**Four-axis delta picking robot, hung over a conveyor**

**Who needs it and why**
- Packers of wrapped food pick items from a moving belt, turn them and lay them in cartons. Hand packing at this pace is hard to staff.

**Work**
- Rated load 6 kg, gripper included
- Working diameter 1,600 mm, at every depth from 1,100 to 1,400 mm under the mounting face
- 120 picks a minute with 6 kg: 25 mm up, 300 mm across, 25 mm down, and back
- Tool turns ±180°; a half turn in 0.25 s with a load of 0.03 kg m²
- Repeatability ±0.1 mm

**Fit**
- Customer's frame: three pads at 120°, each with two M12 bolts 62 mm apart, on a 772.5 mm circle
- Gripper face: ISO 9409-1-40-4-M6
- At most 170 mm above the mounting face; fixed body within a 1,300 mm circle
- At most 180 kg
- Supply 380 V three-phase, 6 kW, from a separate control cabinet that plugs in

**Environment and safety**
- Indoor packing hall, IP54
- No open grease in the moving joints over the belt
- If power fails, the load stays up; one person can then free an arm by hand

**Service**
- Covers come off with the robot in its frame
- Line staff change a worn joint without special tools

**Business**
- 200 robots a year
- Build cost EUR 12,000 without the cabinet, tooling spread over three years

**Maker**
- A mid-sized automation builder with its own machining, sheet metal, painting and assembly. Regional suppliers cover castings, forgings, plastics, composites, springs, electronics and drive components.

## Design

**What the pick cycle asks**

At 120 picks a minute each way takes 0.25 s, of which I give the 300 mm crossing 0.2 s. A smooth profile then peaks at 2π × 0.3 / 0.2² = 47 m/s². Load, platform, half the rods and the lower shaft come to about 10 kg, so the platform needs 470 N sideways. Every kilogram on the platform costs shoulder torque, so motors belong in the fixed head.

**Arm and rod lengths**

The shoulders stand 240 mm from the centre and the platform's balls 90 mm from the tool axis. At the far rim, 1,400 mm down, shoulder and platform joint are √(950² + 1,132²) = 1,478 mm apart. A 300 mm arm with an 1,150 mm rod spans only 1,450 and fails. At the rim beside an arm, the rod leans asin(800/rod length): 53° for a 1,000 mm rod, which is where the sockets leave their balls. I take a 500 mm arm and an 1,150 mm rod. The lean is then 44°, and the full diameter is reached from 1,073 to 1,423 mm down. Over the brief's depths the arms use 39.5° up and 89° down of their 43.6° and 96°.

**Shoulder drives**

With the arms level, the rods lean 34.4°. The busiest pair carries 2 × 470 / (3 × sin 34.4°) = 555 N, which is 555 × cos 34.4° × 0.5 = 229 N m at the shoulder. The motor's rotor adds ½ × 2.6 × 0.034² × 25² × 64 rad/s² = about 60 N m, and arm and weight about 40. The need is some 330 N m.

A 1.8 kW servo through a 25:1 planetary reducer gives 270 N m rated and 480 peak. At 3,000 rpm the arm turns at 720°/s. Strain-wave or cycloidal gears would have less backlash, but three of them strain the cost aim. The reducer's own bearings carry the arm, so no other shoulder bearing is needed.

Motor and reducer lie in line along the shoulder axis. Their far corner is √(305² + 405²) = 507 mm from the centre, which leaves room for covers in the 1,300 mm circle without a right-angle stage. Each motor has a 16 N m brake, or 400 N m at the arm. The hanging load needs about 60 at the rim.

**Turning the tool**

A motor on the platform is the simple answer. The 400 W servo and its reducer weigh about 2.7 kg, a quarter more moving mass, and their cables would flex on every pick. I put them in the head and drive the tool through a telescopic shaft with two universal joints. The joints' centres lie 851 to 1,443 mm apart in the workspace, and the shaft tilts up to 43°; the joints allow 60°. A preloaded ball spline takes the stroke without backlash, and a 32 mm carbon tube forms the outer part.

A half turn in 0.25 s peaks at 316 rad/s², so 0.03 kg m² and the rotor need about 10 N m. The drive gives 25 peak and 8.4 rated; the cycle's root mean square is about 7.

Standing on the base, this drive would end 186 mm above the mounting face. A turned aluminium cup sinks it 59 mm, and the cap over it ends at 148.

**Rods that need no grease**

Rod ends with steel races need grease and allow too little tilt. Instead, each rod carries open sockets with acetal liners on 20 mm hardened stainless balls. Two springs at each end of a pair pull the sockets onto the balls. Each is stretched 21.4 mm at just under 2.8 N/mm and pulls with 59 N, so a pair of springs gives about 118 N. Unhooking them frees both rods.

I estimate the worst rod load at 1.3 kN, reversing. A 22 × 19 carbon tube buckles at about π² × 100,000 × 5,100 / 1,150² = 3.8 kN. The sockets are 7075, turned and milled, and are bonded to the tubes in a length jig, so rods interchange.

**Upper arms and platform**

The arms are milled from 6061 plate, 44 mm wide, with pockets on one side only. At 600 a year, casting or forging tools would save little, and the arm would still need machining. The platform is turned from the same alloy, then milled to three lobes.

**Base, brackets and stops**

The base is one grey iron sand casting. A weldment would need many added bosses and stress relief; aluminium would save weight that the 180 kg limit doesn't ask for. Three separate brackets carry the reducers, so reducers and stops are fitted on the bench.

Two posts with polyurethane buffers stop each arm. At the 90 mm lever, 480 N m gives 5.3 kN. It acts 56 mm above the bracket's face, where I take the 36 mm spigot as held, which makes 65 MPa. A runaway at full speed may reach 38 kN and 465 MPa by estimate. Hence 42CrMo4 posts, and ductile rather than grey iron for the brackets.

**Covers**

Three hollow lobes cover the head's sides. An injection tool of this size might cost EUR 150,000, or 250 a robot over three years. Rotational moulding in PA6 needs a far cheaper mould and gives a one-piece shell, trimmed on a router. The top cover is routed ABS, the cap spun aluminium, and the coloured panels are laser-cut acrylic.

**Cables and sealing**

Power and signals enter through two different 24B connectors on top. A gasketed terminal box under the base passes cables to the motors through glands; none runs along an arm. O-rings seal the motor adapters. Three buttons in the box's lid release the brakes one by one, with 24 V from the cabinet. That would die with the mains, so a battery in the cabinet backs the buttons' line, and only that one. Three brakes at 0.75 A take 0.56 Ah in a quarter of an hour. I take 3.4 Ah, as a sealed lead battery gives less at such a current and with age.

**Assembly and service**

Glands and the fourth drive go into the base first, then connectors, board and lid. Brackets with reducers and stops follow, each with its arm, then motors. Platform and shaft are joined on the bench and offered up from below. Rods and springs come next, and covers last. Each lobe is screwed from below and slides out radially, under the frame's sunk bolt heads.

**Check against the brief**

The model that follows has no guard, and the robot can't be released until the one asked for below is worked out and tested.

- Working diameter and depth: met, 1,600 mm from 1,073 to 1,423 mm down.
- 6 kg at 120 picks a minute: not fully shown. The crossing takes some 330 N m of 480 at the centre; the 25 mm lifts and the rim have to be worked out, then tested.
- Tool turn: met by calculation, about 10 N m of 25.
- Repeatability: to be tested. The weight's torque on a shoulder changes sign toward the far rim, where planetary backlash can show. At the 500 mm arm, 0.1 mm is only 0.7 arcminutes, finer than planetary reducers usually hold, so I have to agree a lower backlash with their maker or change the type of gear.
- Frame and gripper faces: met, with pairs of 13 mm holes for M12, 62 mm apart on a 772.5 mm circle, and four M6 threads on a 40 mm circle round a 25 mm recess.
- Height above the mounting face: met, 148 mm without the cabinet's cables. Fixed body: met, within 1,176 mm.
- Mass: met, 155 kg.
- Supply: not shown. The motors' rated outputs total 5.8 kW, and losses would carry that past 6, though they don't all peak together. The cycle's draw has to be worked out, and the drives' power capped if it is too high.
- IP54: to be tested.
- No open grease: met at the rods. The spline's nut is sealed; whether the universal joints' needle bearings keep their grease is to be tested.
- Power failure: the load stays up, met, 400 N m against about 60. Freeing an arm by hand: not shown. The cabinet's 3.4 Ah battery feeds the release buttons without the mains, and a quarter of an hour with all three pressed takes 0.56 Ah. But the weight alone can put 60 / 0.5 = 120 N on the hand at the elbow, and the reducer's drag when driven backwards has to be added, then tried by one person who also holds the button.
- Covers off in the frame: met for the lobes, missed for the top cover until the buyer grants more room. It lifts off only if the frame is open above it up to 285 mm over the mounting face, as cover and cap must rise 137 mm from their 148 to clear the fourth drive. The brief grants the robot 170, so I have to ask the buyer for that room. Joint change by line staff: to be tested.
- Cost: not costed; suppliers' prices and our own hours have to be summed against the EUR 12,000. Planetary reducers, sand castings and rotational moulding serve it.

Weak spots: the linkage can't follow every combination of arm angles, so the controller keeps the tool within 800 mm of the axis and from 1,073 to 1,423 mm down, where the rods lean 44° at most. Beyond 53° of lean the sockets come off. The shaft's end buffers bear the drives' torque, but not three arms overrunning together at full speed. Either failure can throw platform and load at the packers, so the robot may run only inside a guard with interlocked doors, tested to hold them; it takes floor space and adds cost. That need is still missed: the strength of the guard's walls and its openings for belt and cartons have to be worked out for the buyer's line. After a runaway the motor coupling may have slipped, and that axis must be inspected and zeroed.

design.py (build123d, millimetres) builds the pieces and their assembly, and ends with product, the parts list, where each made piece names the folder of its shop programs. Its other words: bodies: what moves as one, the first standing still; joins: how the copies of a body hold; joints: a tree, each at 0 in the pose drawn; stops: copies that meet at the end of a range; loops: pins that close a linkage; couples: gears, screws, belts and cables; springs: their two ends; cables: drawn only; order: each copy with the way it comes from, and how far; show: about six seconds of the product at work; stands: false if it is held, hung or bolted down; mounted: what a wall, door or bench holds; carries: the load of its use; yearly: how many are made in a year; spec: the ratings, loads, sizes and flows of such a product; drives: what moves each axis; tools: tool points with their payload; unit: two parts of one bought reducer or screw. Part 1 of 4:

FILE: design.py
"""Four-axis delta picking robot, 1,600 mm working diameter, 6 kg rated load."""
import math
from functools import cache

from build123d import *


# Each arm has a frame at shoulder height: r outward (x), t along the shoulder axis toward its motor (y), z up.
ARM_ANGLES = (0, 120, 240)
MOUNT = 238
SHOULDER_R = 240
ARM_LENGTH = 500
ROD_LENGTH = 1150
BALL_T = 50
PLATFORM_R = 90
TOOL_DROP = 30
ARM_UP, ARM_DOWN = 43.6, 96
ELBOW_R = SHOULDER_R + ARM_LENGTH
ROD_LEAN = math.degrees(math.asin((ELBOW_R - PLATFORM_R) / ROD_LENGTH))
PLATFORM_Z = TOOL_DROP
SHOULDER_Z = PLATFORM_Z + ROD_LENGTH * math.cos(math.radians(ROD_LEAN))

PITCH = {3: 0.5, 4: 0.7, 5: 0.8, 6: 1, 8: 1.25, 10: 1.5, 12: 1.75, 16: 2}
TAP_DRILL = {3: 2.5, 4: 3.3, 5: 4.2, 6: 5, 8: 6.8, 10: 8.5, 12: 10.2, 16: 14}
CLEARANCE = {3: 3.4, 4: 4.5, 5: 5.5, 6: 6.6, 8: 9, 10: 11, 12: 13.5}
SINK_D = 9.2  # for ISO 10642 M4
LEAD_IN, EDGE_BREAK = 0.5, 0.3
DRAFT = 2


def polar(radius, angle):
    return radius * math.cos(math.radians(angle)), radius * math.sin(math.radians(angle))


def polar_from(centre, radius, angle):
    x, y = polar(radius, angle)
    return centre[0] + x, centre[1] + y


def turned(point, angle):
    """A point of the plan, turned about the origin."""
    c, s = polar(1, angle)
    return (point[0] * c - point[1] * s, point[0] * s + point[1] * c, *point[2:])


def ring(diameter, count, first=0):
    return [polar(diameter / 2, first + 360 * k / count) for k in range(count)]


def thrice(points):
    return [turned(p, a) for a in ARM_ANGLES for p in points]


def grid(dx, dy):
    return [(i * dx / 2, j * dy / 2) for i, j in ((1, 1), (-1, 1), (-1, -1), (1, -1))]


# Lobe covers: x along the lobe, which lies midway between two arms
LOBE_ANGLE = 60
LOBE_TOP, LOBE_BOTTOM, LOBE_END = 232, -92, 565
LOBE_UPPER_BEVEL, LOBE_LOWER_BEVEL = (145, 113), (95, 52)
LOBE_CORNERS = (100, 10, 10, 30)
LOBE_WALL, LOBE_EDGE, TRIM_CORNER = 4, 7, 8
FLANK_R, FLANK_ARC = 340, 1030
SLOT_T, SLOT_TOP, SEAM_T = 35, 188, 33  # the slot ends a little high, clear of an arm on its squeezed buffer
LOBE_RIM_R, LOBE_RIM_T, LOBE_LIP_R = 160, 110, 322
OPENING_R, LOBE_BACK, FLOOR_EDGE_T, SLOT_WALL_R, LOBE_LIP_Z, EAR_GAP = 215, 43, 46, 210, 226, 2
SCALLOP_AT, SCALLOP_R = 170, 152  # the floor clears the shaft up to 58 degrees of tilt
INSERT, BOBBIN, BOBBIN_STUD, BOBBIN_THREAD, FLOOR_HOLE_D = (6, 4), (16, 10), 12, 6, 7  # rubber bobbins and wide holes take up the moulding's scatter
PANEL_THICK = 2
PANEL_OUTLINE = [(36, -40, 0), (296, -40, 55), (394, 72, 50), (266, 169, 90), (36, 169, 0)]  # t, z, corner radius

# Top cover and cap
COVER_TOP, COVER_THICK = 236, 8
COVER_R, COVER_T, COVER_END, COVER_BLEND, COVER_EDGE = 181, (36, 133), 341, 30, 2
COVER_CORE_R, COVER_CORE_T, COVER_CORE_BLEND = 158, (44, 108), 10
WINDOW, WINDOW_R, WINDOW_CORNER = (58, 142), 115, 4
WINDOW_ANGLES = (210, 90, 330)  # power, signal, spare
POWER_ANGLE, SIGNAL_ANGLE = WINDOW_ANGLES[:2]
EYE_AT, EYE_OPENING = (274, 84), 46
EYE_RING, EYE_COLLAR, EYE_SHANK = (45, 25), (25, 8), (10, 17)  # DIN 580 M10; the eyes may come out once the robot hangs in its frame
COVER_SCREWS = ring(206, 3, 30)
CAP_TOP, CAP_TOP_R, CAP_FOOT_R, CAP_FLANGE_R = COVER_TOP + 150, 51, 69, 84
CAP_THICK, CAP_CORNER, CAP_FILLET, CAP_HOLE_R, CAP_SEAT_D = 1.52, 8, 8, 75, 2 * CAP_FLANGE_R + 0.6

PARTING, DECK, BASE_UNDER, WEB_UNDER = 206, 225, 175, 192
HUB_R, DISH_R, BASE_BLEND, CAST_FILLET, DRAIN_D = 184, 160, 20, 4, 6
BEAM_T, BEAM_START, BEAM_END = (38, 132), 100, 321
EAR_T, EAR_START, EAR_REACH, EAR_ANGLE, EAR_CORNER = (36, 136), 342, 412, 13, 15
EAR_UNDER, EAR_FACED, EAR_EDGE = 209, 350, 2
FRAME_HOLES, FRAME_HOLE_D = [turned((385, side * 31), EAR_ANGLE) for side in (-1, 1)], 13  # H7, for DIN 609 M12 fitted bolts that locate the robot in its frame
FRAME_BOLT_BORE, FRAME_BOLT_SEAT = 28, 216  # heads and washers are sunk, so that a lobe slides off under them
BOSS_D, BOSS_TOP, PAD_TOP, PAD_UNDER, BOARD_SEAT = 18, LOBE_TOP - LOBE_WALL, 209, 173, 186
FOOT_PAD = ((164, 316), (54, 128))
CENTRE_PAD_D, SOCKET_PAD, SOCKET_PAD_CORNER, SOCKET_SEAT, SOCKET_WELL = 124, (46, 144), 9, 227, (30, 106)  # the connectors stand high, their levers above the top cover
SOCKET_CUTOUT, CUTOUT_CORNER, SOCKET_CORNER, SOCKET_SCREWS = (36, 112), 8.5, 6, grid(32, 130)  # rectangular connector, size 24B
LOBE_SCREWS, LOBE_SCREW_SEAT, LOBE_SCREW_BORE, LOBE_REST = [polar(173, a) for a in (43, 84, 108)], 186.5, 9.5, (265, 121)  # from below: a lobe comes off the mounted robot
FOOT_SCREWS = [(r, t) for r in (182, 298) for t in (71, 108)]
FOOT_DOWELS, FOOT_DOWEL, FOOT_SCREW_SEAT = [(212, 100), (268, 112)], (10, 30), 211
FOOT_SCREW_BORE, FOOT_THREAD, DOWEL_DEPTH, DOWEL_ROOM, DOWEL_PRESS = 20, 21, 16, 1.5, 0.02
FOOT_DOWEL_SLOT = 12  # the second dowel only clocks the bracket: its slot in the base points at the first
FOOT_DOWEL_ANGLE = math.degrees(math.atan2(FOOT_DOWELS[1][1] - FOOT_DOWELS[0][1], FOOT_DOWELS[1][0] - FOOT_DOWELS[0][0]))
EYE_SEAT, EYE_SEAT_D, EYE_THREAD = 233, 32, 20
COVER_THREAD, SHORT_THREAD = 14, {3: 8, 4: 9, 5: 11}
EARTH_AT = polar(125, 150)
CLIP_BOSS, CLIP_BOSS_D, CLIP_SEAT = (60, -56), 14, 170
BOARD, BOARD_THICK, BOARD_CORNER, BOARD_AT = (84, 52), 1.6, 3, (0, -112)
BOARD_HOLES, BOARD_HOLE_D, BOARD_BOSS_D = grid(74, 42), 3.2, 9
BOARD_SCREWS = [(BOARD_AT[0] + x, BOARD_AT[1] + y) for x, y in BOARD_HOLES]

# Terminal box: a skirt under the base's hub, shut by a lid that lowers along the shaft when the arms are raised
SKIRT_R, SKIRT_Z = (147, 162), 132
LID_R, LID_THICK, LID_SCREWS, LID_BOSS_D = 163, 2.28, ring(316, 6, 30), 14
GASKET_R, GASKET_THICK, GASKET_ROOM = 153, 3, 2
GLAND_THREAD, GLAND_LENGTH, GLAND_SEAT = (16, 1.5), 25, (26, WEB_UNDER + 2)
GLAND_FACE, GLAND_PAD, GLAND_Z, GLAND_ROW = 162, (92, 172), 152, (-28, 0, 28)  # toward each lobe: power, brake, encoder
WRIST_GLANDS = [polar(68, 18), polar(68, -18)]  # power, encoder
DRAINS = [Plane(origin=(*polar(HUB_R, a), PARTING + DRAIN_D / 2), z_dir=(*polar(1, a), 0)) for a in WINDOW_ANGLES]
GLANDS = [Plane(origin=turned((GLAND_FACE, y, GLAND_Z), a + LOBE_ANGLE), x_dir=(0, 0, 1), z_dir=(*polar(1, a + LOBE_ANGLE), 0)) for a in ARM_ANGLES for y in GLAND_ROW]

# Shoulder reducer: flange planetary, size 110; z from its output face toward the motor
RATIO = 25
OUTPUT_T, OUTPUT_D, OUTPUT_DOWEL = 19, 80, (6, 14)
OUTPUT_DOWEL_ANGLE = 90
OUTPUT_HOLES = ring(63, 12, OUTPUT_DOWEL_ANGLE)  # the first takes the dowel
NOSE_D, NOSE_Z, REDUCER_FLANGE_D, REDUCER_FLANGE_Z = 110, 7, 145, (29, 37)
REDUCER_D, REDUCER_LENGTH, REDUCER_SCREWS = 120, 105, ring(135, 8, 22.5)
REDUCER_SEAL, SEAL_LIP, REDUCER_BEARING, REDUCER_BEARING_Z = (80, 100, 7), 1, (70, 100, 16), (16, 46)
INPUT_HUB_D, INPUT_HUB_Z, CLAMP_Z, CLAMP_X = 52, (107, 137), 127, 17

# Motor adapter and arm servo, 130 flange
SERVO_SQUARE, SERVO_PILOT, SERVO_SHAFT, SERVO_SCREWS = 130, (110, 5), (22, 50), ring(145, 4, 45)
SERVO_FLANGE, SERVO_STATOR, SERVO_BRAKE, SERVO_ENCODER = 12, 150, 42, 34
SERVO_BEARING, SERVO_BEARING_Z = (25, 52, 15), (4, 131)
PLUG_Z = (70, SERVO_STATOR + 20, SERVO_STATOR + SERVO_BRAKE + 18)  # power, brake, encoder
PLUG_SEAT, PLUG_HEIGHT, PLUG_REACH, PLUG_THREAD = SERVO_SQUARE / 2, 32, 42, {"power": (23, 14), "brake": (12, 14), "encoder": (17, 14)}
ADAPTER_LENGTH, ADAPTER_CORNER, ADAPTER_BORE, ADAPTER_SPIGOT = 55, 10, 62, (76, 4)
ADAPTER_RECESS, ADAPTER_SCREWS, ADAPTER_SEAT, SPIGOT_PLAY, SERVO_THREAD, ACCESS_THREAD = 6, ring(92, 4, 45), 24, 0.02, 21, 15
MOTOR_SEAL, ADAPTER_SEAL, SEAL_CORD, SEAL_GROOVE = 114, 105, 2.5, (3.6, 1.9)  # O-ring bores and cord; groove width and depth
ADAPTER_T = OUTPUT_T + REDUCER_LENGTH
SERVO_T = ADAPTER_T + ADAPTER_LENGTH

# Reducer bracket, slot cheek and stops: x outward and y up from the shoulder axis
BRACKET_T = OUTPUT_T + REDUCER_FLANGE_Z[1]
BRACKET_R, BRACKET_WEB, BRACKET_FOOT, BRACKET_RIB, BRACKET_HEEL, BRACKET_OVER = 78, 30, (70, 32), 14, 250, 3
BRACKET_THREAD, FLOOR = 14, LOBE_BOTTOM + LOBE_WALL
BRACKET_END = FLOOR + BOBBIN[1]
FLOOR_SCREWS = [(r, BRACKET_T + BRACKET_WEB / 2) for r in (256, 284)]
CHEEK_THICK, CHEEK_TOP, CHEEK_BACK, CHEEK_SCREWS, CHEEK_PLAY = 2.28, 170, 70, [(-60, 125), (60, 125), (63, -66)], 0.5
SPACER_D, SPACER_SEAT = 12, (12.1, 3)
SPACER_LENGTH = BRACKET_T - SLOT_T - CHEEK_THICK + SPACER_SEAT[1]
STOPS = [(25, 140), polar(100, 100)]  # the arm's back meets the first buffer at 44.2 up, its lug the second at 97.5 down
# An arm that arrives at full speed brings 115 J and puts up to 38 kN on a post: 465 MPa in its spigot.
# The reducer's input hub, tightened to 7 N m, slips on the motor's shaft at about 1,000 N m of the arm, under the reducer's emergency stop rating.
BUFFER, POST_D, POST_SEAT_D, POST_FILLET, POST_THREAD = (56, 28, 48), 42, 28.6, 1, (10, 18)  # the buffer is stretched over its seat
POST_SPIGOT, POST_PRESS, POST_HOLE_DEPTH = (36, 44), 0.04, 47
POST_PAD, POST_PAD_R = 45, 30  # the bracket's web is this thick round the two posts
POST_SHOULDER = BRACKET_T - BUFFER[2] / 2
ZERO_AT, ZERO_PIN = (66, 42), (8, 12)  # a pin through the level arm into the bracket gives the shoulder's zero

# Upper arm: x along it, y up, z toward its pocketed side
ARM_WIDTH, ARM_HUB_R, ARM_TIP_R = 44, 46, 13
ARM_BACK = [(0, ARM_HUB_R), (210, 56), (496, 25)]
ARM_BELLY = [polar(ARM_HUB_R, -74), (258, 3), (490, 4)]
ARM_NOSE_R, ARM_THROAT_R, ARM_THROAT_X = 16, 9, 481
LUG_ANGLE, LUG_REACH, LUG_WIDTH, LUG_BLEND = 223, 105, 30, 12
RIB_NODES = (62, 112, 150, 190, 248, 301, 372, 420, 475)  # on the back and on the belly in turn
RIB_THICK, POCKET_CORNER, POCKET_SPAN = 4, 5, (80, 482)
ARM_WALL, BUFFER_WALL = (9, 4), 13  # back and belly, from the first pocket to the last; the back where it meets the stop buffer
POCKET_DEPTHS = (38,) * 6 + (28, 20, 12)  # from the hub outward: the floor thickens where the two rods twist the slender tip
HUB_POCKET_D, HUB_POCKET_DEPTH = 78, 27
ARM_DOWEL_SEAT, ARM_DOWEL_LAND, DIAMOND_PLAY, DIAMOND_FLANK = 8, 1, 0.02, 30  # a diamond pin, pressed into the arm, clocks it; the recess alone centres it on the reducer's flange

# Ball joints, rods and springs
BALL_D, BALL_PLAY, NECK_D, NECK_END, NECK_FILLET, NECK_BLEND = 20, 0.06, 9, 12, 1.5, 6
STUD_COLLAR_D, STUD_COLLAR_START, STUD_FLATS, STUD_THREAD, STUD_RELIEF = 18, 21, 16, (10, 17), (7.7, 3)
STUD_REACH, RELIEF_FILLET = BALL_T - ARM_WIDTH / 2, 1
HEAD_D, SHANK_D, SHANK_LENGTH, HEAD_BLEND, SOCKET_FACE, SOCKET_RAMP = 32, 27, 72, 12, 2, 28
LINER_D, LINER_DEPTH, LINER_EYE, SOCKET_EYE = 24, 8, 13, 17  # a punch through the socket's eye drives a worn liner out
BARB, BARB_Z, BARB_GROOVE_D, BARB_GROOVE_Z = 0.35, (-0.9, 0.1, 0.5), 24.9, (-1, 0.6)
TUBE_D, TUBE_BORE, TUBE_SEAT, GLUE_GAP, TUBE_SHORT = 22, 19, 42, 0.2, 0.5
PIN_AT, PIN_D, PIN_LENGTH, PIN_PLAY = 34, 5, 62, 0.04
CLIP_GROOVE = (3.2, 0.7)  # DIN 6799
SPOOL_D, SPOOL_HUB, SPOOL_LENGTH, SPOOL_GROOVE = 12, (8, 2.5), 14.5, (8, 2.15, 7.5)  # groove: diameter, width, place
SPOOL_BUSH, SPOOL_BUSH_FLANGE, SPOOL_BUSH_PLAY = 6, (10, 0.5), 0.02  # flanged plain bearing ISO 3547 5 x 6 x 15, which runs dry on the pin
SPOOL_START = SHANK_D / 2 + SPOOL_BUSH_FLANGE[1]
CLIP_START = SPOOL_START + SPOOL_LENGTH + 0.2
SPRING_X = SPOOL_START + SPOOL_GROOVE[2]
SPRING_D, SPRING_WIRE, SPRING_COILS, SPRING_FREE = 12, 1.8, 31, 86.6  # 2.8 N/mm, 59 N as fitted
# Each end is a long, open half hook: it reaches 14.5 past the coils, and its mouth of 10.3 passes over the spool's groove from the side.
SPRING_LENGTH = 2 * BALL_T + SPOOL_GROOVE[0]  # inside the hooks, as is the free length

# Platform and tool spindle: z from the plane of the balls
PLATFORM_TOP, PLATFORM_BOTTOM, PLATFORM_FLAT_R, PLATFORM_RIM, PLATFORM_BLEND = 15, -20, 55, (92, 12), 120
PLATFORM_BOSS, PLATFORM_RECESS = (76, 5), (52, -16)
BEARING, BEARING_SEAT, BEARING_LIP_D = (17, 35, 10), -13, 30  # 7003
BEARING_TOP = BEARING_SEAT + 2 * BEARING[2]
RETAINER_D, RETAINER_THICK, RETAINER_SCREWS, RETAINER_THREAD = 60, 4, ring(48, 3), 10
RETAINER_RECESS = PLATFORM_TOP - RETAINER_THICK - 0.4  # clear of the flange, so that the spigot clamps the outer rings
TOOL_FLANGE, TOOL_RECESS, TOOL_HOLES, TOOL_PIN = (50, 13), (25, 6), ring(40, 4, 45), (polar(20, 0), 6)  # ISO 9409-1-40-4-M6
TOOL_DEPTH, TOOL_DRILLED = 8, 10  # blind, so that no screw or dowel of a gripper reaches the platform
WRIST_ZERO_AT, WRIST_ZERO_PIN = polar(21, 180), (4, 6)  # a pin through the flange into the platform gives the fourth axis's zero
SPINDLE_NECK, SPINDLE_SHOULDER_D, BEARING_COLLAR, SPINDLE_THREAD, SPINDLE_RELIEF = (28, -14.5), 22, 2, (17, 1, 15), (15.4, 2)
SPINDLE_SEAT_TOP, COLLAR_PLAY, LOCK_NUT = BEARING_TOP + BEARING_COLLAR - 1, 0.1, (28, 5)

# Telescopic shaft: z from the nearer cross
UPPER_CROSS_Z = SHOULDER_Z + MOUNT - 142
LOWER_CROSS = 50
LOWER_CROSS_Z = PLATFORM_Z + LOWER_CROSS
YOKE_D, YOKE_LENGTH, YOKE_ROOT, YOKE_GAP, YOKE_EAR, YOKE_BORE, YOKE_PIN, TRUNNION_D = 32, 34, 18, 20, 14, 14, (5, 26.5), 8
YOKE_SLIT, YOKE_CLAMP, YOKE_BEND = 1.5, (4, 11.5, -26), 60  # seat of the clamping screw; the greatest angle of a joint
DRIVE_HUB, DRIVE_CLAMP = (36, 20), (5, 13, -26)  # diameter and start of the hub on the reducer's shaft; seat of its screw
STUB_END, STUB_D = 19, YOKE_BORE - 0.02
OUTER_TUBE, OUTER_TUBE_Z, PLUG_D, PLUG_END = (32, 29), (42, 719), 36, 72
VENT_D, VENT_Z, VENT_WELL = 4, 38.5, 16  # the well takes the head of the piston's screw
SPLINE_D, SPLINE_BORE, SPLINE_LENGTH, SPLINE_PLUG = 16, 7, 776, 40  # ball spline, size 16, hollow; its upper end is plugged
SPLINE_NUT, SPLINE_KEY, SPLINE_BALL, SPLINE_ROWS = (31, 50), (3.5, 1.5, 17.5), 2.8, (70, 110, 250, 290)  # key: width, height, length; angles of the rows of balls
SPLINE_PLAY, NUT_PLAY, KEY_ROOM, GREASE_PLUG, OIL_HOLE = 0.04, 0.04, 0.2, (4, 4), (3, 3)
COLLAR_RIB, STOP_RING = 2, (30.9, 18, 2)
RING_Z = OUTER_TUBE_Z[1] + COLLAR_RIB
SPLINE_NUT_Z = RING_Z + STOP_RING[2]
SPLINE_NUT_TOP, GREASE_Z = SPLINE_NUT_Z + SPLINE_NUT[1], SPLINE_NUT_Z + SPLINE_NUT[1] / 2
COLLAR_D, COLLAR_Z, COLLAR_THREAD, COLLAR_RELIEF = 40, (670, SPLINE_NUT_TOP - 0.5), (1, 12), (38.4, 2)  # thread: pitch, length
NUT_D, NUT_LENGTH, NUT_LIP, NUT_RELIEF = 44, 14, (20, 3), (40.4, 2)
NUT_TOP, COLLAR_BUFFER = SPLINE_NUT_TOP + NUT_LIP[1], (35, 20, 20)
PISTON, PISTON_FLATS, PISTON_BUFFER, PISTON_THREAD = (28.7, 10), 26, (25, 15, 20), (8, 18)  # the buffer is stretched over the shaft
PISTON_Z = SPLINE_LENGTH - PISTON[1]
PISTON_BUFFER_Z = PISTON_Z - PISTON_BUFFER[2]

# Fourth-axis drive: z from the reducer's front face
WRIST_RATIO = 7
WRIST_Z = 150
WRIST_SHAFT, WRIST_SHOULDER, WRIST_PILOT, WRIST_SCREWS, WRIST_KEY = (16, 28), 5, (40, 3), ring(52, 4, 45), (5, 2, 22)
WRIST_BEARING, WRIST_BEARING_Z = (20, 42, 15), (2, 21)  # 32004, a preloaded pair of tapered roller bearings
WRIST_SQUARE, WRIST_BARREL, WRIST_REDUCER, WRIST_SERVO, WRIST_ENCODER = 60, 76, 101, 88, 26
WRIST_SERVO_SHAFT, WRIST_SERVO_PILOT, WRIST_SERVO_SCREWS, WRIST_SERVO_FLANGE, WRIST_CLAMP = 14, (50, 3), ring(70, 4, 45), 8, (11, 89)
WRIST_PLUGS = [(10, 70), (-7, WRIST_SERVO + 14)]  # power, encoder
WRIST_SOCKETS = [(15, 8), (10, 10)]  # each is the larger one way, so that neither takes the other's plug
CUP_D, CUP_BORE, CUP_FLOOR, CUP_FLANGE, CUP_SCREWS = 80, 68, 8, (120, 10), ring(106, 4, 45)
CUP_PILOT, CUP_PLAY = (92, 14), 0.15
CUP_RIM = SKIRT_Z + GASKET_ROOM - WRIST_Z

SOCKET_FLANGE, SOCKET_BODY, SOCKET_INSERT = (43, 140, 5), (43, 118, 27), (34, 104, 27)
INSERT_FRAME = ((-16, 16), (-56, 56), (2, 4))  # the end plates by which an insert is fixed in its housing
LEVER_PIVOT, LEVER_SPAN, LEVER_SIDE = (38, 15, 8), 57, (24, 26)  # pivot: along, up, diameter
LEVER_OUTLINE, LEVER_GRIP = [(33, 13), (41, 10), (70.6, 30), (70.6, 42), (58, 42), (40, 36)], 1.8
HOOD_HEIGHT, HOOD_SKIRT, HOOD_TOP, HOOD_WALL, HOOD_EDGE, HOOD_PEG = 66, 20, 100, 3, 5, (45, 32, 5)  # peg: along, up, diameter
PLATE_THICK, BUTTON_D, BUTTON_LENGTH, BUTTON_ROOM = 2.28, 16, 30, 26
BUTTONS = [(108, y) for y in (-30, 0, 30)]  # in the lid, one for each shoulder's brake
LEAD_D, CLIP_REACH, CLIP_BAND = 5, 10, (9, 1)  # the buttons' lead; from a clip's screw to the lead; width and thickness of the clip
LID_CLIP, STANDOFF, CLIP_ANGLES = (105, 58), (7.1, 8), (-37, -90)  # angles: from screw to lead, on the base and on the lid
SERVICE_LOOP = ((78, 129), (-52, 60))
BOARD_PLUGS = {"J1": (-20, -20), "J2": (22, -20), "J3": (-4, -20), "J4": (9, -20), "J5": (35, -6), "J6": (35, 7)}  # feed, brakes 1 to 3, buttons, cell
CELL_AT, CELL_PEGS, CELL_PEG_D = (-3, 11.5), [(-23.24, 6), (23.24, -6)], 2.64  # holder for an AA cell, 3.6 V

UP = (Align.CENTER, Align.CENTER, Align.MIN)
DOWN = (Align.CENTER, Align.CENTER, Align.MAX)


def at(points, z=0):
    return Locations(*[(p[0], p[1], z) for p in points])


def each_arm():
    return Locations(*[Rot(0, 0, a) for a in ARM_ANGLES])


def facing(point, normal):
    return Plane(origin=point, z_dir=normal)


def half_section(*corners):
    """A turned outline from (radius, z, corner radius) points, in the XZ plane."""
    with BuildSketch(Plane.XZ) as section:
        Polygon(*[c[:2] for c in corners], align=None)
        for c in corners:
            if len(c) > 2 and c[2]:
                fillet(section.vertices().sort_by_distance((c[0], c[1], 0))[0], c[2])
    return section.sketch


def drill_depth(d, depth):
    """How deep the tap drill goes under a blind thread."""
    return depth + math.ceil(3 * PITCH[d])


@cache
def tapped(d, depth):
    """The room of a blind tapped hole, from z = 0 down."""
    with BuildPart() as hole:
        Cylinder(d / 2, depth, align=DOWN)
        Cylinder(TAP_DRILL[d] / 2, drill_depth(d, depth), align=DOWN)
    return hole.part


@cache
def reamed(d, depth):
    """The room of a blind reamed hole, from z = 0 down."""
    with BuildPart() as hole:
        Cylinder(d / 2, depth, align=DOWN)
        Cylinder(d / 2 - 0.1, depth + DOWEL_ROOM, align=DOWN)
    return hole.part


@cache
def pin_room(d, depth):
    """A blind pin hole that ends in the drill's point, from z = 0 down."""
    return turned_part((0, 0), (d / 2, 0), (d / 2, -depth), (0, -depth - 0.3 * d))


def corners_near(sketch, points):
    return [sketch.vertices().sort_by_distance((p[0], p[1], 0))[0] for p in points]


def circles(part, diameter, *heights):
    """The circular edges of that diameter at those heights."""
    return [e for e in part.edges().filter_by(GeomType.CIRCLE) if abs(2 * e.radius - diameter) < 1e-3 and any(abs(e.arc_center.Z - z) < 1e-3 for z in heights)]


# ---------------------------------------------------------------- covers

MOTOR_SIDE, SLOT_SIDE = Rot(0, 0, -LOBE_ANGLE), Rot(0, 0, LOBE_ANGLE)  # the frames of a lobe's two arms


@cache
def lobe_body(inset=0):
    """The closed shape that is moulded, or with an inset the room inside it."""
    profile = [(LOBE_END - LOBE_UPPER_BEVEL[0], LOBE_TOP), (LOBE_END, LOBE_TOP - LOBE_UPPER_BEVEL[1]),
               (LOBE_END, LOBE_BOTTOM + LOBE_LOWER_BEVEL[1]), (LOBE_END - LOBE_LOWER_BEVEL[0], LOBE_BOTTOM)]
    far = 2 * LOBE_END
    with BuildPart() as lobe:
        extrude(half_section((0, LOBE_TOP), *[(*p, r) for p, r in zip(profile, LOBE_CORNERS)], (0, LOBE_BOTTOM)), LOBE_END, both=True)
        with Locations(MOTOR_SIDE, SLOT_SIDE), Locations((FLANK_R + FLANK_ARC, 0)):
            Cylinder(FLANK_ARC, far, mode=Mode.SUBTRACT)
        with Locations(MOTOR_SIDE * Pos(0, SLOT_T - far / 2), SLOT_SIDE * Pos(0, SEAM_T + far / 2)):
            Box(2 * far, far, far, mode=Mode.SUBTRACT)
        with Locations(SLOT_SIDE * Pos(0, far / 2 - SLOT_T, SLOT_TOP)):
            Box(2 * far, far, far, align=DOWN, mode=Mode.SUBTRACT)
        with Locations((LOBE_BACK - far / 2, 0)):
            Box(far, far, far, mode=Mode.SUBTRACT)
        solid = lobe.solid()
        fillet([e for e in solid.edges() if is_sharp(solid, e)], LOBE_EDGE)
        if inset:
            offset(amount=-inset)
    return lobe.part


def is_sharp(solid, edge):
    a, b = [f.normal_at(edge @ 0.5) for f in solid.faces() if any(edge.is_same(e) for e in f.edges())]
    return a.get_angle(b) > 1


def lobe_rim():
    """What is trimmed from a lobe's top, in the frame of the arm on its motor side."""
    notch = EAR_T[1] + EAR_GAP
    turn = EAR_START - (notch - LOBE_RIM_T) / math.tan(math.radians(LOBE_ANGLE))
    with BuildSketch() as rim:
        Circle(LOBE_RIM_R)
        Polygon((0, 0), (EAR_REACH, 0), (EAR_REACH, notch), (EAR_START, notch), (turn, LOBE_RIM_T), (0, LOBE_RIM_T), align=None)
        fillet(corners_near(rim, [(turn, LOBE_RIM_T), (EAR_START, notch)]), 6)
    return rim.sketch


def block(x, y, z):
    """A box between the pairs of faces x, y and z."""
    return Solid.make_box(x[1] - x[0], y[1] - y[0], z[1] - z[0], Plane(origin=(x[0], y[0], z[0])))


def make_lobe_cover():
    # Moulded hollow, then its back is routed out
    notch_z, far = PARTING - EAR_GAP, LOBE_END
    with BuildPart() as cover:
        add(lobe_body())
        extrude(MOTOR_SIDE * Pos(0, 0, notch_z) * lobe_rim(), MOUNT, dir=(0, 0, 1), mode=Mode.SUBTRACT)
        with Locations((0, 0, FLOOR + LOBE_EDGE)):
            Cylinder(OPENING_R, far, align=DOWN, mode=Mode.SUBTRACT)
            with Locations((SCALLOP_AT, 0)):
                Cylinder(SCALLOP_R, far, align=DOWN, mode=Mode.SUBTRACT)
        add(MOTOR_SIDE * block((-far, LOBE_LIP_R), (0, FLOOR_EDGE_T), (-far, LOBE_LIP_Z)), mode=Mode.SUBTRACT)
        with BuildSketch(Plane.XZ.offset(FLOOR_EDGE_T), mode=Mode.PRIVATE) as back, Locations((SLOT_WALL_R, LOBE_LIP_Z)):
            RectangleRounded(far, far, TRIM_CORNER, align=(Align.MAX, Align.MAX))
        extrude(SLOT_SIDE * back.sketch, far, dir=turned((0, 1, 0), LOBE_ANGLE), mode=Mode.SUBTRACT)
        add(lobe_body(LOBE_WALL), mode=Mode.SUBTRACT)
        with Locations(MOTOR_SIDE):
            with at(LOBE_SCREWS, LOBE_TOP):
                Hole(INSERT[0] / 2, 2 * LOBE_WALL)
            with from_below(FLOOR_SCREWS, LOBE_BOTTOM):
                Hole(FLOOR_HOLE_D / 2, 2 * LOBE_WALL)
    return cover.part


def panel_outline(r, side):
    """The panel's outline on the upright plane at r, drawn toward the centre of the flank's arc."""
    centre = FLANK_R + FLANK_ARC
    corners = [(side * t * (centre - r) / math.sqrt(FLANK_ARC**2 - t**2), z, c) for t, z, c in PANEL_OUTLINE[::side]]
    with BuildSketch(Plane.YZ.offset(r)) as outline:
        Polygon(*[c[:2] for c in corners], align=None)
        for t, z, c in corners:
            if c:
                fillet(corners_near(outline, [(t, z)]), c)
    return outline.sketch


def make_right_panel():
    with BuildPart() as panel:
        with Locations((FLANK_R + FLANK_ARC, 0)):
            Cylinder(FLANK_ARC, 2 * MOUNT)
            Cylinder(FLANK_ARC - PANEL_THICK, 2 * MOUNT, mode=Mode.SUBTRACT)
        loft([panel_outline(r, 1) for r in (FLANK_R - 10, FLANK_R + 90)], ruled=True, mode=Mode.INTERSECT)
    return panel.part


def make_left_panel():
    with BuildPart() as panel:
        mirror(make_right_panel(), Plane.XZ)
    return panel.part


def star(radius, sides, end, blend):
    """A disc with three offset arms."""
    with BuildSketch() as outline:
        Circle(radius)
        with each_arm(), Locations(((BEAM_START + end) / 2, sum(sides) / 2)):
            Rectangle(end - BEAM_START, sides[1] - sides[0])
        fillet([v for v in outline.vertices() if any((Vector(v) - Vector(p)).length < 1e-3 for p in thrice([(math.sqrt(radius**2 - t**2), t) for t in sides]))], blend)
    return outline.sketch


def make_top_cover():
    with BuildPart() as cover:
        extrude(Pos(0, 0, LOBE_TOP) * star(COVER_R, COVER_T, COVER_END, COVER_BLEND), COVER_TOP - LOBE_TOP)
        fillet(cover.edges().group_by(Axis.Z)[-1], COVER_EDGE)
        extrude(Pos(0, 0, LOBE_TOP) * star(COVER_CORE_R, COVER_CORE_T, COVER_END, COVER_CORE_BLEND), COVER_TOP - COVER_THICK - LOBE_TOP)
        with BuildSketch(Plane.XY.offset(COVER_TOP)):
            with PolarLocations(WINDOW_R, 3, SIGNAL_ANGLE):
                RectangleRounded(*WINDOW, WINDOW_CORNER)
            with at(thrice([EYE_AT])):
                Circle(EYE_OPENING / 2)
            Circle(CAP_HOLE_R)
        extrude(amount=-COVER_THICK, mode=Mode.SUBTRACT)
        with Locations((0, 0, COVER_TOP)):
            Cylinder(CAP_SEAT_D / 2, CAP_THICK, align=DOWN, mode=Mode.SUBTRACT)
        with at(COVER_SCREWS, COVER_TOP):
            CounterSinkHole(CLEARANCE[4] / 2, SINK_D / 2, COVER_THICK, 90)
    return cover.part


def cap_line(inset):
    """The cap's outline from its axis to its rim, z = 0 on top, or the same that far inside."""
    height = CAP_TOP - COVER_TOP
    shift = inset * math.tan(math.atan2(height, CAP_FOOT_R - CAP_TOP_R) / 2)
    return [(0, -inset), (CAP_TOP_R - shift, -inset, CAP_CORNER + CAP_THICK - inset), (CAP_FOOT_R - shift, -height - inset, CAP_FILLET + inset), (CAP_FLANGE_R, -height - inset)]


def make_cap():
    with BuildPart() as cap:
        revolve(half_section(*cap_line(0), *cap_line(CAP_THICK)[::-1]), Axis.Z)
    return cap.part


# ---------------------------------------------------------------- base and shoulders

def ear_outline():
    side = [((EAR_REACH - t * math.sin(math.radians(EAR_ANGLE))) / math.cos(math.radians(EAR_ANGLE)), t) for t in EAR_T]
    with BuildSketch() as ear:
        Polygon((EAR_START, EAR_T[0]), *side, (EAR_START, EAR_T[1]), align=None)
        fillet(corners_near(ear, side), EAR_CORNER)
    return ear.sketch


def skirt_outline():
    """The skirt at its root, with a pad for each row of glands and a boss for each screw of the lid."""
    with BuildSketch() as skirt:
        Circle(SKIRT_R[1])
        with PolarLocations(GLAND_FACE + 4, 3, LOBE_ANGLE):
            RectangleRounded(GLAND_PAD[0] / 2, GLAND_PAD[0], CAST_FILLET, align=(Align.MAX, Align.CENTER))
        with at(LID_SCREWS):
            Circle(LID_BOSS_D / 2)
    return skirt.sketch


@cache
def base_casting(stock=0):
    """The base as cast, with that much stock on the faces that are machined."""
    parting = Pos(0, 0, PARTING)
    with BuildPart() as base:
        extrude(parting * star(HUB_R, BEAM_T, EAR_START + 5, BASE_BLEND), DECK - PARTING, taper=DRAFT)
        extrude(parting * star(HUB_R, BEAM_T, BEAM_END, BASE_BLEND), BASE_UNDER - PARTING, taper=DRAFT)
        extrude(Pos(0, 0, BASE_UNDER) * skirt_outline(), SKIRT_Z - stock - BASE_UNDER, taper=DRAFT)
        slope, rim = math.tan(math.radians(DRAFT)), SKIRT_Z - 5
        revolve(half_section((0, PARTING), (DISH_R, PARTING, CAST_FILLET), (DISH_R + slope * (MOUNT - PARTING), MOUNT), (0, MOUNT)), Axis.Z, mode=Mode.SUBTRACT)
        revolve(half_section((0, WEB_UNDER), (0, rim), (SKIRT_R[0] + slope * (WEB_UNDER - rim), rim), (SKIRT_R[0], WEB_UNDER, CAST_FILLET)), Axis.Z, mode=Mode.SUBTRACT)
        for angle in ARM_ANGLES:
            extrude(parting * Rot(0, 0, angle) * ear_outline(), MOUNT + stock - PARTING, taper=DRAFT)
        with BuildSketch(Plane.XY.offset(PARTING)):
            Circle(CENTRE_PAD_D / 2)
        extrude(amount=PAD_TOP + stock - PARTING, taper=DRAFT)
        with BuildSketch(Plane.XY.offset(PARTING)), PolarLocations(WINDOW_R, 3, SIGNAL_ANGLE):
            RectangleRounded(*SOCKET_PAD, SOCKET_PAD_CORNER)
        extrude(amount=SOCKET_SEAT + stock - PARTING, taper=DRAFT)
        with BuildSketch(Plane.XY.offset(PARTING)), PolarLocations(WINDOW_R, 3, SIGNAL_ANGLE):
            RectangleRounded(*SOCKET_WELL, CUTOUT_CORNER)
        extrude(amount=MOUNT - PARTING, taper=-DRAFT, mode=Mode.SUBTRACT)
        with BuildSketch(Plane.XY.offset(PARTING)), at(COVER_SCREWS):
            Circle(BOSS_D / 2)
        extrude(amount=BOSS_TOP + stock - PARTING, taper=DRAFT)
        with BuildSketch(Plane.XY.offset(DECK)), at(thrice([*LOBE_SCREWS, LOBE_REST])):
            Circle(BOSS_D / 2)
        extrude(amount=BOSS_TOP + stock - DECK, taper=DRAFT)
        with BuildSketch(Plane.XY.offset(DECK)), at(thrice([EYE_AT])):
            Circle(EYE_SEAT_D / 2)
        extrude(amount=EYE_SEAT + stock - DECK, taper=DRAFT)
        with BuildSketch(Plane.XY.offset(BASE_UNDER)), each_arm(), Locations([(sum(FOOT_PAD[0]) / 2, sum(FOOT_PAD[1]) / 2)]):
            RectangleRounded(*[b - a for a, b in FOOT_PAD], CAST_FILLET)
        extrude(amount=PAD_UNDER - stock - BASE_UNDER, taper=DRAFT)
        with BuildSketch(Plane.XY.offset(WEB_UNDER)):
            with at(BOARD_SCREWS):
                Circle(BOARD_BOSS_D / 2)
            with Locations(EARTH_AT):
                Circle(BOSS_D / 2)
        extrude(amount=BOARD_SEAT - stock - WEB_UNDER, taper=DRAFT)
        with BuildSketch(Plane.XY.offset(WEB_UNDER)), Locations(CLIP_BOSS):
            Circle(CLIP_BOSS_D / 2)
        extrude(amount=CLIP_SEAT - stock - WEB_UNDER, taper=DRAFT)
    return base.part


def from_below(points, z):
    return Locations(*[Pos(p[0], p[1], z) * Rot(180, 0, 0) for p in points])


def socket_screws():
    return [turned((WINDOW_R + x, y), a) for a in WINDOW_ANGLES for x, y in SOCKET_SCREWS]


def dowel_slot():
    with BuildSketch() as slot, Locations(FOOT_DOWELS[1]):
        SlotOverall(FOOT_DOWEL_SLOT, FOOT_DOWEL[0], rotation=FOOT_DOWEL_ANGLE)
    return slot.sketch


def make_base():
    with BuildPart() as base:
        add(base_casting())
        chamfer(base.edges().group_by(Axis.Z)[-1], EAR_EDGE)
        with BuildSketch(Plane.XY.offset(SOCKET_SEAT)):
            Circle(CUP_PILOT[0] / 2)
            with PolarLocations(WINDOW_R, 3, SIGNAL_ANGLE):
                RectangleRounded(*SOCKET_CUTOUT, CUTOUT_CORNER)
        extrude(amount=WEB_UNDER - SOCKET_SEAT, mode=Mode.SUBTRACT)
        chamfer(circles(base, CUP_PILOT[0], PAD_TOP), LEAD_IN)
        for angle in ARM_ANGLES:
            add(Rot(0, 0, angle) * block((EAR_FACED, LOBE_END), (0, 2 * EAR_T[1]), (PAD_UNDER, EAR_UNDER)), mode=Mode.SUBTRACT)
            add(Rot(0, 0, angle + LOBE_ANGLE) * block((GLAND_FACE, HUB_R), (-GLAND_PAD[0] / 2, GLAND_PAD[0] / 2), (0, GLAND_PAD[1])), mode=Mode.SUBTRACT)
        with Locations((0, 0, SKIRT_Z)):
            Cylinder(GASKET_R + 0.5, GASKET_ROOM, align=UP, mode=Mode.SUBTRACT)
        with Locations(*GLANDS):
            Hole(GLAND_THREAD[0] / 2, GLAND_LENGTH)
        with from_below(WRIST_GLANDS, WEB_UNDER):
            CounterBoreHole(GLAND_THREAD[0] / 2, GLAND_SEAT[0] / 2, GLAND_SEAT[1] - WEB_UNDER, PAD_TOP - WEB_UNDER)
        with Locations(*DRAINS):
            Hole(DRAIN_D / 2, HUB_R - DISH_R + CAST_FILLET)
        with from_below(thrice(FRAME_HOLES), EAR_UNDER):
            CounterBoreHole(FRAME_HOLE_D / 2, FRAME_BOLT_BORE / 2, FRAME_BOLT_SEAT - EAR_UNDER, MOUNT - EAR_UNDER)
        with at(thrice(FOOT_SCREWS), DECK + 1):
            CounterBoreHole(CLEARANCE[12] / 2, FOOT_SCREW_BORE / 2, DECK + 1 - FOOT_SCREW_SEAT)
        with at(thrice([EYE_AT]), EYE_SEAT):
            add(tapped(EYE_SHANK[0], EYE_THREAD), mode=Mode.SUBTRACT)
        with from_below(thrice(LOBE_SCREWS), BASE_UNDER):
            CounterBoreHole(CLEARANCE[5] / 2, LOBE_SCREW_BORE / 2, LOBE_SCREW_SEAT - BASE_UNDER, BOSS_TOP - BASE_UNDER)
        with at(COVER_SCREWS, BOSS_TOP):
            add(tapped(4, COVER_THREAD), mode=Mode.SUBTRACT)
        with at(CUP_SCREWS, PAD_TOP):
            Hole(3, PAD_TOP - WEB_UNDER)
        with at(socket_screws(), SOCKET_SEAT):
            add(tapped(4, SHORT_THREAD[4]), mode=Mode.SUBTRACT)
        with from_below(thrice(FOOT_DOWELS[:1]), PAD_UNDER):
            add(reamed(FOOT_DOWEL[0], DOWEL_DEPTH), mode=Mode.SUBTRACT)
        for angle in ARM_ANGLES:
            extrude(Pos(0, 0, PAD_UNDER) * Rot(0, 0, angle) * dowel_slot(), DOWEL_DEPTH, mode=Mode.SUBTRACT)
        with from_below(LID_SCREWS, SKIRT_Z):
            add(tapped(4, SHORT_THREAD[4]), mode=Mode.SUBTRACT)
        with from_below([CLIP_BOSS], CLIP_SEAT):
            add(tapped(4, SHORT_THREAD[4]), mode=Mode.SUBTRACT)
        with from_below([EARTH_AT], BOARD_SEAT):
            add(tapped(5, SHORT_THREAD[5]), mode=Mode.SUBTRACT)
        with from_below(BOARD_SCREWS, BOARD_SEAT):
            add(tapped(3, SHORT_THREAD[3]), mode=Mode.SUBTRACT)
    return base.part


def post_pad():
    """The boss round both stop posts, under z = 0, filleted at its root; it runs square into the foot."""
    upper, lower = STOPS
    with BuildPart() as pad:
        for reach, height, draft in ((POST_PAD_R + CAST_FILLET + 1, 1, 0), (POST_PAD_R, BRACKET_WEB - POST_PAD, DRAFT)):
            with BuildSketch():
                Polygon(lower, upper, (lower[0], upper[1]), align=None)
                offset(amount=reach)
            extrude(amount=height, taper=draft)
        fillet(pad.faces().filter_by(Plane.XY).sort_by(Axis.Z)[1].inner_wires()[0].edges(), CAST_FILLET)
    return pad.part


@cache
def bracket_casting(stock=0):
    """The bracket as cast, with that much stock on its front, top and bottom. Its front lies at z = 0, its back toward -z."""
    foot, foot_thick = BRACKET_FOOT
    heel, top, bottom = PAD_UNDER - foot_thick, PAD_UNDER + BRACKET_OVER + stock, BRACKET_END - BRACKET_OVER - stock
    x, y = polar(BRACKET_R, BRACKET_HEEL)
    with BuildPart() as bracket:
        with BuildSketch() as web:
            with BuildLine():
                Polyline((-BRACKET_R, 0), (-BRACKET_R, top), (BRACKET_R, top), (BRACKET_R, bottom), (x * stock / (bottom + stock - y), bottom), (x, y))
                CenterArc((0, 0), BRACKET_R, 180, BRACKET_HEEL - 180)
            make_face()
        extrude(web.sketch, foot, dir=(0, 0, -1), taper=DRAFT)
        if stock:
            extrude(web.sketch, stock, dir=(0, 0, 1), taper=DRAFT)
        with BuildSketch(Plane.YZ) as back:
            Polygon((2 * FLOOR, -BRACKET_WEB), (2 * FLOOR, -2 * foot), (heel, -2 * foot), (heel, -foot), (BRACKET_R, -BRACKET_WEB), align=None)
        extrude(back.sketch, 2 * BRACKET_R, both=True, mode=Mode.SUBTRACT)
        with BuildSketch(Plane.XY.offset(-BRACKET_WEB)) as hollow, Locations((0, heel - 2)):
            RectangleRounded(2 * (BRACKET_R - BRACKET_RIB), PAD_UNDER, 2 * CAST_FILLET, align=(Align.CENTER, Align.MAX))
        room = extrude(hollow.sketch, BRACKET_WEB - foot, taper=-DRAFT, mode=Mode.PRIVATE).solid()
        add(room.fillet(CAST_FILLET, room.edges().group_by(Axis.Z)[-1]), mode=Mode.SUBTRACT)
        add(Pos(0, 0, -BRACKET_WEB) * post_pad())
    return bracket.part


def on_bracket(points, y):
    """Places in the arm's plan, on the bracket's top or bottom face."""
    return [(r - SHOULDER_R, y, BRACKET_T - t) for r, t in points]


def make_bracket():
    with BuildPart() as bracket:
        add(bracket_casting())
        split(bisect_by=Plane.XZ.offset(-PAD_UNDER), keep=Keep.TOP)
        split(bisect_by=Plane.XZ.offset(-BRACKET_END), keep=Keep.BOTTOM)
        Hole(REDUCER_D / 2)
        chamfer(circles(bracket, REDUCER_D, 0), LEAD_IN)
        with at(REDUCER_SCREWS):
            add(tapped(5, BRACKET_THREAD), mode=Mode.SUBTRACT)
        with at(CHEEK_SCREWS, -SPACER_SEAT[1]):
            Cylinder(SPACER_SEAT[0] / 2, SPACER_SEAT[1], align=UP, mode=Mode.SUBTRACT)
            add(tapped(5, BRACKET_THREAD), mode=Mode.SUBTRACT)
        with at(STOPS):
            CounterSinkHole(POST_SPIGOT[0] / 2, POST_SPIGOT[0] / 2 + POST_FILLET, POST_HOLE_DEPTH, 90)
        with at([ZERO_AT]):
            add(reamed(*ZERO_PIN), mode=Mode.SUBTRACT)
        with Locations(*[facing(p, (0, 1, 0)) for p in on_bracket(FOOT_SCREWS, PAD_UNDER)]):
            add(tapped(12, FOOT_THREAD), mode=Mode.SUBTRACT)
        with Locations(*[facing(p, (0, 1, 0)) for p in on_bracket(FOOT_DOWELS, PAD_UNDER)]):
            add(reamed(FOOT_DOWEL[0] - DOWEL_PRESS, FOOT_DOWEL[1] / 2), mode=Mode.SUBTRACT)
        with Locations(*[facing(p, (0, -1, 0)) for p in on_bracket(FLOOR_SCREWS, BRACKET_END)]):
            add(tapped(5, BRACKET_THREAD), mode=Mode.SUBTRACT)
    return bracket.part


def cheek_outline():
    with BuildSketch() as cheek:
        Circle(BRACKET_R)
        with Locations((BRACKET_R, 0)):
            Rectangle(BRACKET_R + CHEEK_BACK, CHEEK_TOP, align=(Align.MAX, Align.MIN))
        Rectangle(BRACKET_R, BRACKET_R, align=(Align.MIN, Align.MAX))
        fillet(corners_near(cheek, [(BRACKET_R, -BRACKET_R), (BRACKET_R, CHEEK_TOP), (-CHEEK_BACK, CHEEK_TOP)]), 5)
        Circle(NOSE_D / 2 + 1, mode=Mode.SUBTRACT)
        with at(STOPS):
            Circle((POST_D + CHEEK_PLAY) / 2, mode=Mode.SUBTRACT)
        with Locations(ZERO_AT):
            Circle(ZERO_PIN[0] / 2 + 1, mode=Mode.SUBTRACT)
        with at(CHEEK_SCREWS):
            Circle(CLEARANCE[5] / 2, mode=Mode.SUBTRACT)
    return cheek.sketch


def make_cheek():
    with BuildPart() as cheek:
        extrude(cheek_outline(), CHEEK_THICK)
    return cheek.part


def turned_part(*corners):
    with BuildPart() as piece:
        revolve(half_section(*corners), Axis.Z)
    return piece.part


def sleeve(bore, outside, z0, z1, edge=0):
    """The half section of a plain ring, its outer edges chamfered."""
    r = outside / 2
    rim = [(r - edge, z0), (r, z0 + edge), (r, z1 - edge), (r - edge, z1)] if edge else [(r, z0), (r, z1)]
    return [(bore / 2, z0), *rim, (bore / 2, z1)]


def make_cheek_spacer():
    return turned_part(*sleeve(CLEARANCE[5], SPACER_D, 0, SPACER_LENGTH, LEAD_IN))

def post_section():
    """The post stands on z = 0, its spigot toward -z."""
    spigot, foot, body, seat, end = (POST_SPIGOT[0] + POST_PRESS) / 2, -POST_SPIGOT[1], POST_D / 2, POST_SEAT_D / 2, POST_SHOULDER + BUFFER[2]
    return half_section((0, foot), (spigot - 1, foot), (spigot, foot + 2), (spigot, 0, POST_FILLET), (body - LEAD_IN, 0), (body, LEAD_IN), (body, POST_SHOULDER - LEAD_IN), (body - LEAD_IN, POST_SHOULDER),
                        (seat, POST_SHOULDER, POST_FILLET), (seat, end - 1), (seat - 1, end), (0, end))


def make_stop_post():
    with BuildPart() as post:
        revolve(post_section(), Axis.Z)
        with Locations((0, 0, POST_SHOULDER + BUFFER[2])):
            add(tapped(*POST_THREAD), mode=Mode.SUBTRACT)
    return post.part


def buffer_tube(outside, bore, length):
    return turned_part((bore / 2, 1), (bore / 2 + 1, 0), *sleeve(bore, outside, 0, length, 1)[1:])


def make_stop_buffer():
    return buffer_tube(*BUFFER)


def make_reducer_housing():
    (front, back), room = REDUCER_FLANGE_Z, REDUCER_BEARING[1] / 2
    with BuildPart() as housing:
        revolve(half_section((room, NOSE_Z), (NOSE_D / 2, NOSE_Z), (NOSE_D / 2, front), (REDUCER_FLANGE_D / 2, front), (REDUCER_FLANGE_D / 2, back), (REDUCER_D / 2, back),
                             (REDUCER_D / 2, REDUCER_LENGTH - 1), (REDUCER_D / 2 - 1, REDUCER_LENGTH), (ADAPTER_SPIGOT[0] / 2, REDUCER_LENGTH), (ADAPTER_SPIGOT[0] / 2, REDUCER_LENGTH - 5),
                             (15, REDUCER_LENGTH - 5), (15, 84), (room, 84)), Axis.Z)
        with at(REDUCER_SCREWS, back):
            Hole(CLEARANCE[5] / 2, back - front)
        with at(ADAPTER_SCREWS, REDUCER_LENGTH):
            Hole(3, 15)
    return housing.part


def make_reducer_output():
    """The output flange and planet carrier."""
    journal, end = REDUCER_BEARING[0] / 2 - 0.02, REDUCER_BEARING_Z[1] + REDUCER_BEARING[2]
    with BuildPart() as output:
        revolve(half_section((20, 0), (OUTPUT_D / 2 - LEAD_IN, 0), (OUTPUT_D / 2, LEAD_IN), (OUTPUT_D / 2, REDUCER_BEARING_Z[0] - 0.1), (journal, REDUCER_BEARING_Z[0] - 0.1), (journal, end + 2), (0, end + 2), (0, 6), (20, 6)), Axis.Z)
        with at(ring(62, 3), end + 2):
            Cylinder(18.5, 18, align=UP)
        with from_below(OUTPUT_HOLES[1:], 0):
            Hole(3, 14)
        with from_below(OUTPUT_HOLES[:1], 0):
            Hole(OUTPUT_DOWEL[0] / 2, OUTPUT_DOWEL[1] / 2)
    return output.part


def make_reducer_input():
    """The sun pinion with its slit clamping hub."""
    (z0, z1), bore = INPUT_HUB_Z, SERVO_SHAFT[0] / 2
    with BuildPart() as hub:
        revolve(half_section((0, 65), (12, 65), (12, 83), (14.95, 83), (14.95, z0), (INPUT_HUB_D / 2, z0), (INPUT_HUB_D / 2, z1), (bore + 1, z1), (bore, z1 - 1), (bore, z0 + 2), (0, z0 + 2)), Axis.Z)
        add(block((0, INPUT_HUB_D), (-1, 1), (z0 + 10, z1)), mode=Mode.SUBTRACT)
        with Locations(facing((CLAMP_X, INPUT_HUB_D / 2, CLAMP_Z), (0, 1, 0))):
            CounterBoreHole(CLEARANCE[6] / 2, 5.5, INPUT_HUB_D / 2 - 9, INPUT_HUB_D / 2)
            Hole(3, INPUT_HUB_D)
    return hub.part


def make_reducer_bearing():
    return turned_part(*sleeve(REDUCER_BEARING[0], REDUCER_BEARING[1], 0, REDUCER_BEARING[2], LEAD_IN))


def make_reducer_seal():
    inner, outer, width = REDUCER_SEAL[0] / 2, REDUCER_SEAL[1] / 2, REDUCER_SEAL[2]
    return turned_part((inner + 2, 0), (outer, 0), (outer, width), (outer - 2, width), (outer - 2, 2), (inner + 4, 2), (inner + 2, width - 1), (inner - SEAL_LIP, width - 2))


def make_motor_adapter():
    with BuildPart() as adapter:
        with BuildSketch():
            RectangleRounded(SERVO_SQUARE, SERVO_SQUARE, ADAPTER_CORNER)
        extrude(amount=ADAPTER_LENGTH)
        Cylinder((ADAPTER_SPIGOT[0] - SPIGOT_PLAY) / 2, ADAPTER_SPIGOT[1], align=DOWN)
        with Locations((0, 0, ADAPTER_LENGTH)):
            CounterBoreHole(ADAPTER_BORE / 2, SERVO_PILOT[0] / 2, ADAPTER_RECESS)
        chamfer(circles(adapter, SERVO_PILOT[0], ADAPTER_LENGTH) + circles(adapter, ADAPTER_SPIGOT[0] - SPIGOT_PLAY, -ADAPTER_SPIGOT[1]), LEAD_IN)
        for bore, z in ((MOTOR_SEAL, ADAPTER_LENGTH - SEAL_GROOVE[1]), (ADAPTER_SEAL, 0)):
            revolve(half_section(*sleeve(bore, bore + 2 * SEAL_GROOVE[0], z, z + SEAL_GROOVE[1])), Axis.Z, mode=Mode.SUBTRACT)
        with at(ADAPTER_SCREWS, ADAPTER_LENGTH):
            CounterBoreHole(CLEARANCE[6] / 2, 5.5, ADAPTER_LENGTH - ADAPTER_SEAT, ADAPTER_LENGTH)
        with at(SERVO_SCREWS, ADAPTER_LENGTH):
            add(tapped(8, SERVO_THREAD), mode=Mode.SUBTRACT)
        with Locations(facing((CLAMP_X, SERVO_SQUARE / 2, CLAMP_Z - REDUCER_LENGTH), (0, 1, 0))):
            CounterBoreHole(TAP_DRILL[12] / 2, 6, ACCESS_THREAD, SERVO_SQUARE / 2 - 15)
    return adapter.part


def servo_section(square, screws):
    """A servo's body, with its corners relieved for the flange screws."""
    with BuildSketch() as section:
        Rectangle(square, square)
        with at([(1.08 * x, 1.08 * y) for x, y in screws]):
            RectangleRounded(0.25 * square, 0.25 * square, 0.06 * square, mode=Mode.SUBTRACT)
    return section.sketch


def motor_socket(size):
    """A round socket with a keyway, standing on z = 0."""
    d, height = PLUG_THREAD[size]
    with BuildPart() as socket:
        Box(d + 3, d + 3, 3, align=UP)
        Cylinder(d / 2, height, align=UP)
        with Locations((0, 0, height)):
            Hole(d / 2 - 3, 8)
            add(block((0, d / 2 - 1.5), (-1, 1), (-8, 0)), mode=Mode.SUBTRACT)
    return socket.part


def on_servo(z):
    return Location(Plane(origin=(0, PLUG_SEAT, z), x_dir=(1, 0, 0), z_dir=(0, 1, 0)))


def make_servo_stator():
    (pilot, pilot_length), (_, outer, width), (front, back) = SERVO_PILOT, SERVO_BEARING, SERVO_BEARING_Z
    with BuildPart() as stator:
        with BuildSketch():
            RectangleRounded(SERVO_SQUARE, SERVO_SQUARE, ADAPTER_CORNER)
            with at(SERVO_SCREWS):
                Circle(CLEARANCE[8] / 2, mode=Mode.SUBTRACT)
        extrude(amount=SERVO_FLANGE)
        extrude(servo_section(SERVO_SQUARE, SERVO_SCREWS), SERVO_STATOR)
        Cylinder(pilot / 2, pilot_length, align=DOWN)
        chamfer(circles(stator, pilot, -pilot_length), LEAD_IN)
        revolve(half_section((0, -pilot_length), (13, -pilot_length), (13, front), (outer / 2, front), (outer / 2, front + width), (35, front + width), (35, back),
                             (outer / 2, back), (outer / 2, back + width), (13, back + width), (13, SERVO_STATOR), (0, SERVO_STATOR)), Axis.Z, mode=Mode.SUBTRACT)
        add(on_servo(PLUG_Z[0]) * motor_socket("power"))
    return stator.part


def make_servo_rotor():
    (shaft, length), (bore, _, width), (front, back) = SERVO_SHAFT, SERVO_BEARING, SERVO_BEARING_Z
    journal, end = bore / 2 - 0.02, SERVO_STATOR + SERVO_BRAKE + 20
    return turned_part((0, -length), (shaft / 2 - 1, -length), (shaft / 2, 1 - length), (shaft / 2, -SERVO_PILOT[1]), (journal, -SERVO_PILOT[1]), (journal, front + width + 0.1), (15, front + width + 0.1),
                       (15, 30), (34.3, 30), (34.3, back - 10), (15, back - 10), (15, back - 0.1), (journal, back - 0.1), (journal, SERVO_STATOR + 2), (40, SERVO_STATOR + 2), (40, SERVO_STATOR + 8),
                       (9, SERVO_STATOR + 8), (9, SERVO_STATOR + SERVO_BRAKE), (4.5, SERVO_STATOR + SERVO_BRAKE), (4.5, end), (0, end))


def make_servo_bearing():
    return turned_part(*sleeve(SERVO_BEARING[0], SERVO_BEARING[1], 0, SERVO_BEARING[2], LEAD_IN))


def make_servo_brake():
    """The spring-applied brake round the rotor's friction disc."""
    with BuildPart() as brake:
        extrude(Pos(0, 0, SERVO_STATOR) * servo_section(SERVO_SQUARE, SERVO_SCREWS), SERVO_BRAKE)
        with from_below([(0, 0)], SERVO_STATOR):
            CounterBoreHole(10, 42, 8.3)
        add(on_servo(PLUG_Z[1]) * motor_socket("brake"))
    return brake.part


def make_servo_encoder():
    """The absolute encoder in its cover."""
    z0 = SERVO_STATOR + SERVO_BRAKE
    with BuildPart() as encoder:
        extrude(Pos(0, 0, z0) * servo_section(SERVO_SQUARE, SERVO_SCREWS), SERVO_ENCODER)
        revolve(half_section((0, z0), (4.6, z0), (4.6, z0 + 22), (24, z0 + 22), (24, z0 + 1), (48, z0 + 1), (48, z0 + SERVO_ENCODER - 3), (0, z0 + SERVO_ENCODER - 3)), Axis.Z, mode=Mode.SUBTRACT)
        add(on_servo(PLUG_Z[2]) * motor_socket("encoder"))
    return encoder.part


def motor_plug(size):
    """An angled plug, keyed to its socket, with a coupling nut."""
    d, height = PLUG_THREAD[size]
    with BuildPart() as plug:
        revolve(half_section((d / 2, 5), (d / 2 + 2.5, 5), (d / 2 + 2.5, height + 6), (d / 2, height + 6), (d / 2, PLUG_HEIGHT + d / 2, 4), (0, PLUG_HEIGHT + d / 2),
                             (0, height - 7), (d / 2 - 3.1, height - 7), (d / 2 - 3.1, height), (d / 2, height)), Axis.Z)
        add(block((0, d / 2 - 1.6), (-0.9, 0.9), (height - 7, height)))
        with Locations(facing((0, 0, PLUG_HEIGHT), (1, 0, 0))):
            Cylinder(d / 2 - 1, PLUG_REACH, align=UP)
    return plug.part


def make_power_plug():
    return motor_plug("power")


def make_brake_plug():
    return motor_plug("brake")


def make_encoder_plug():
    return motor_plug("encoder")
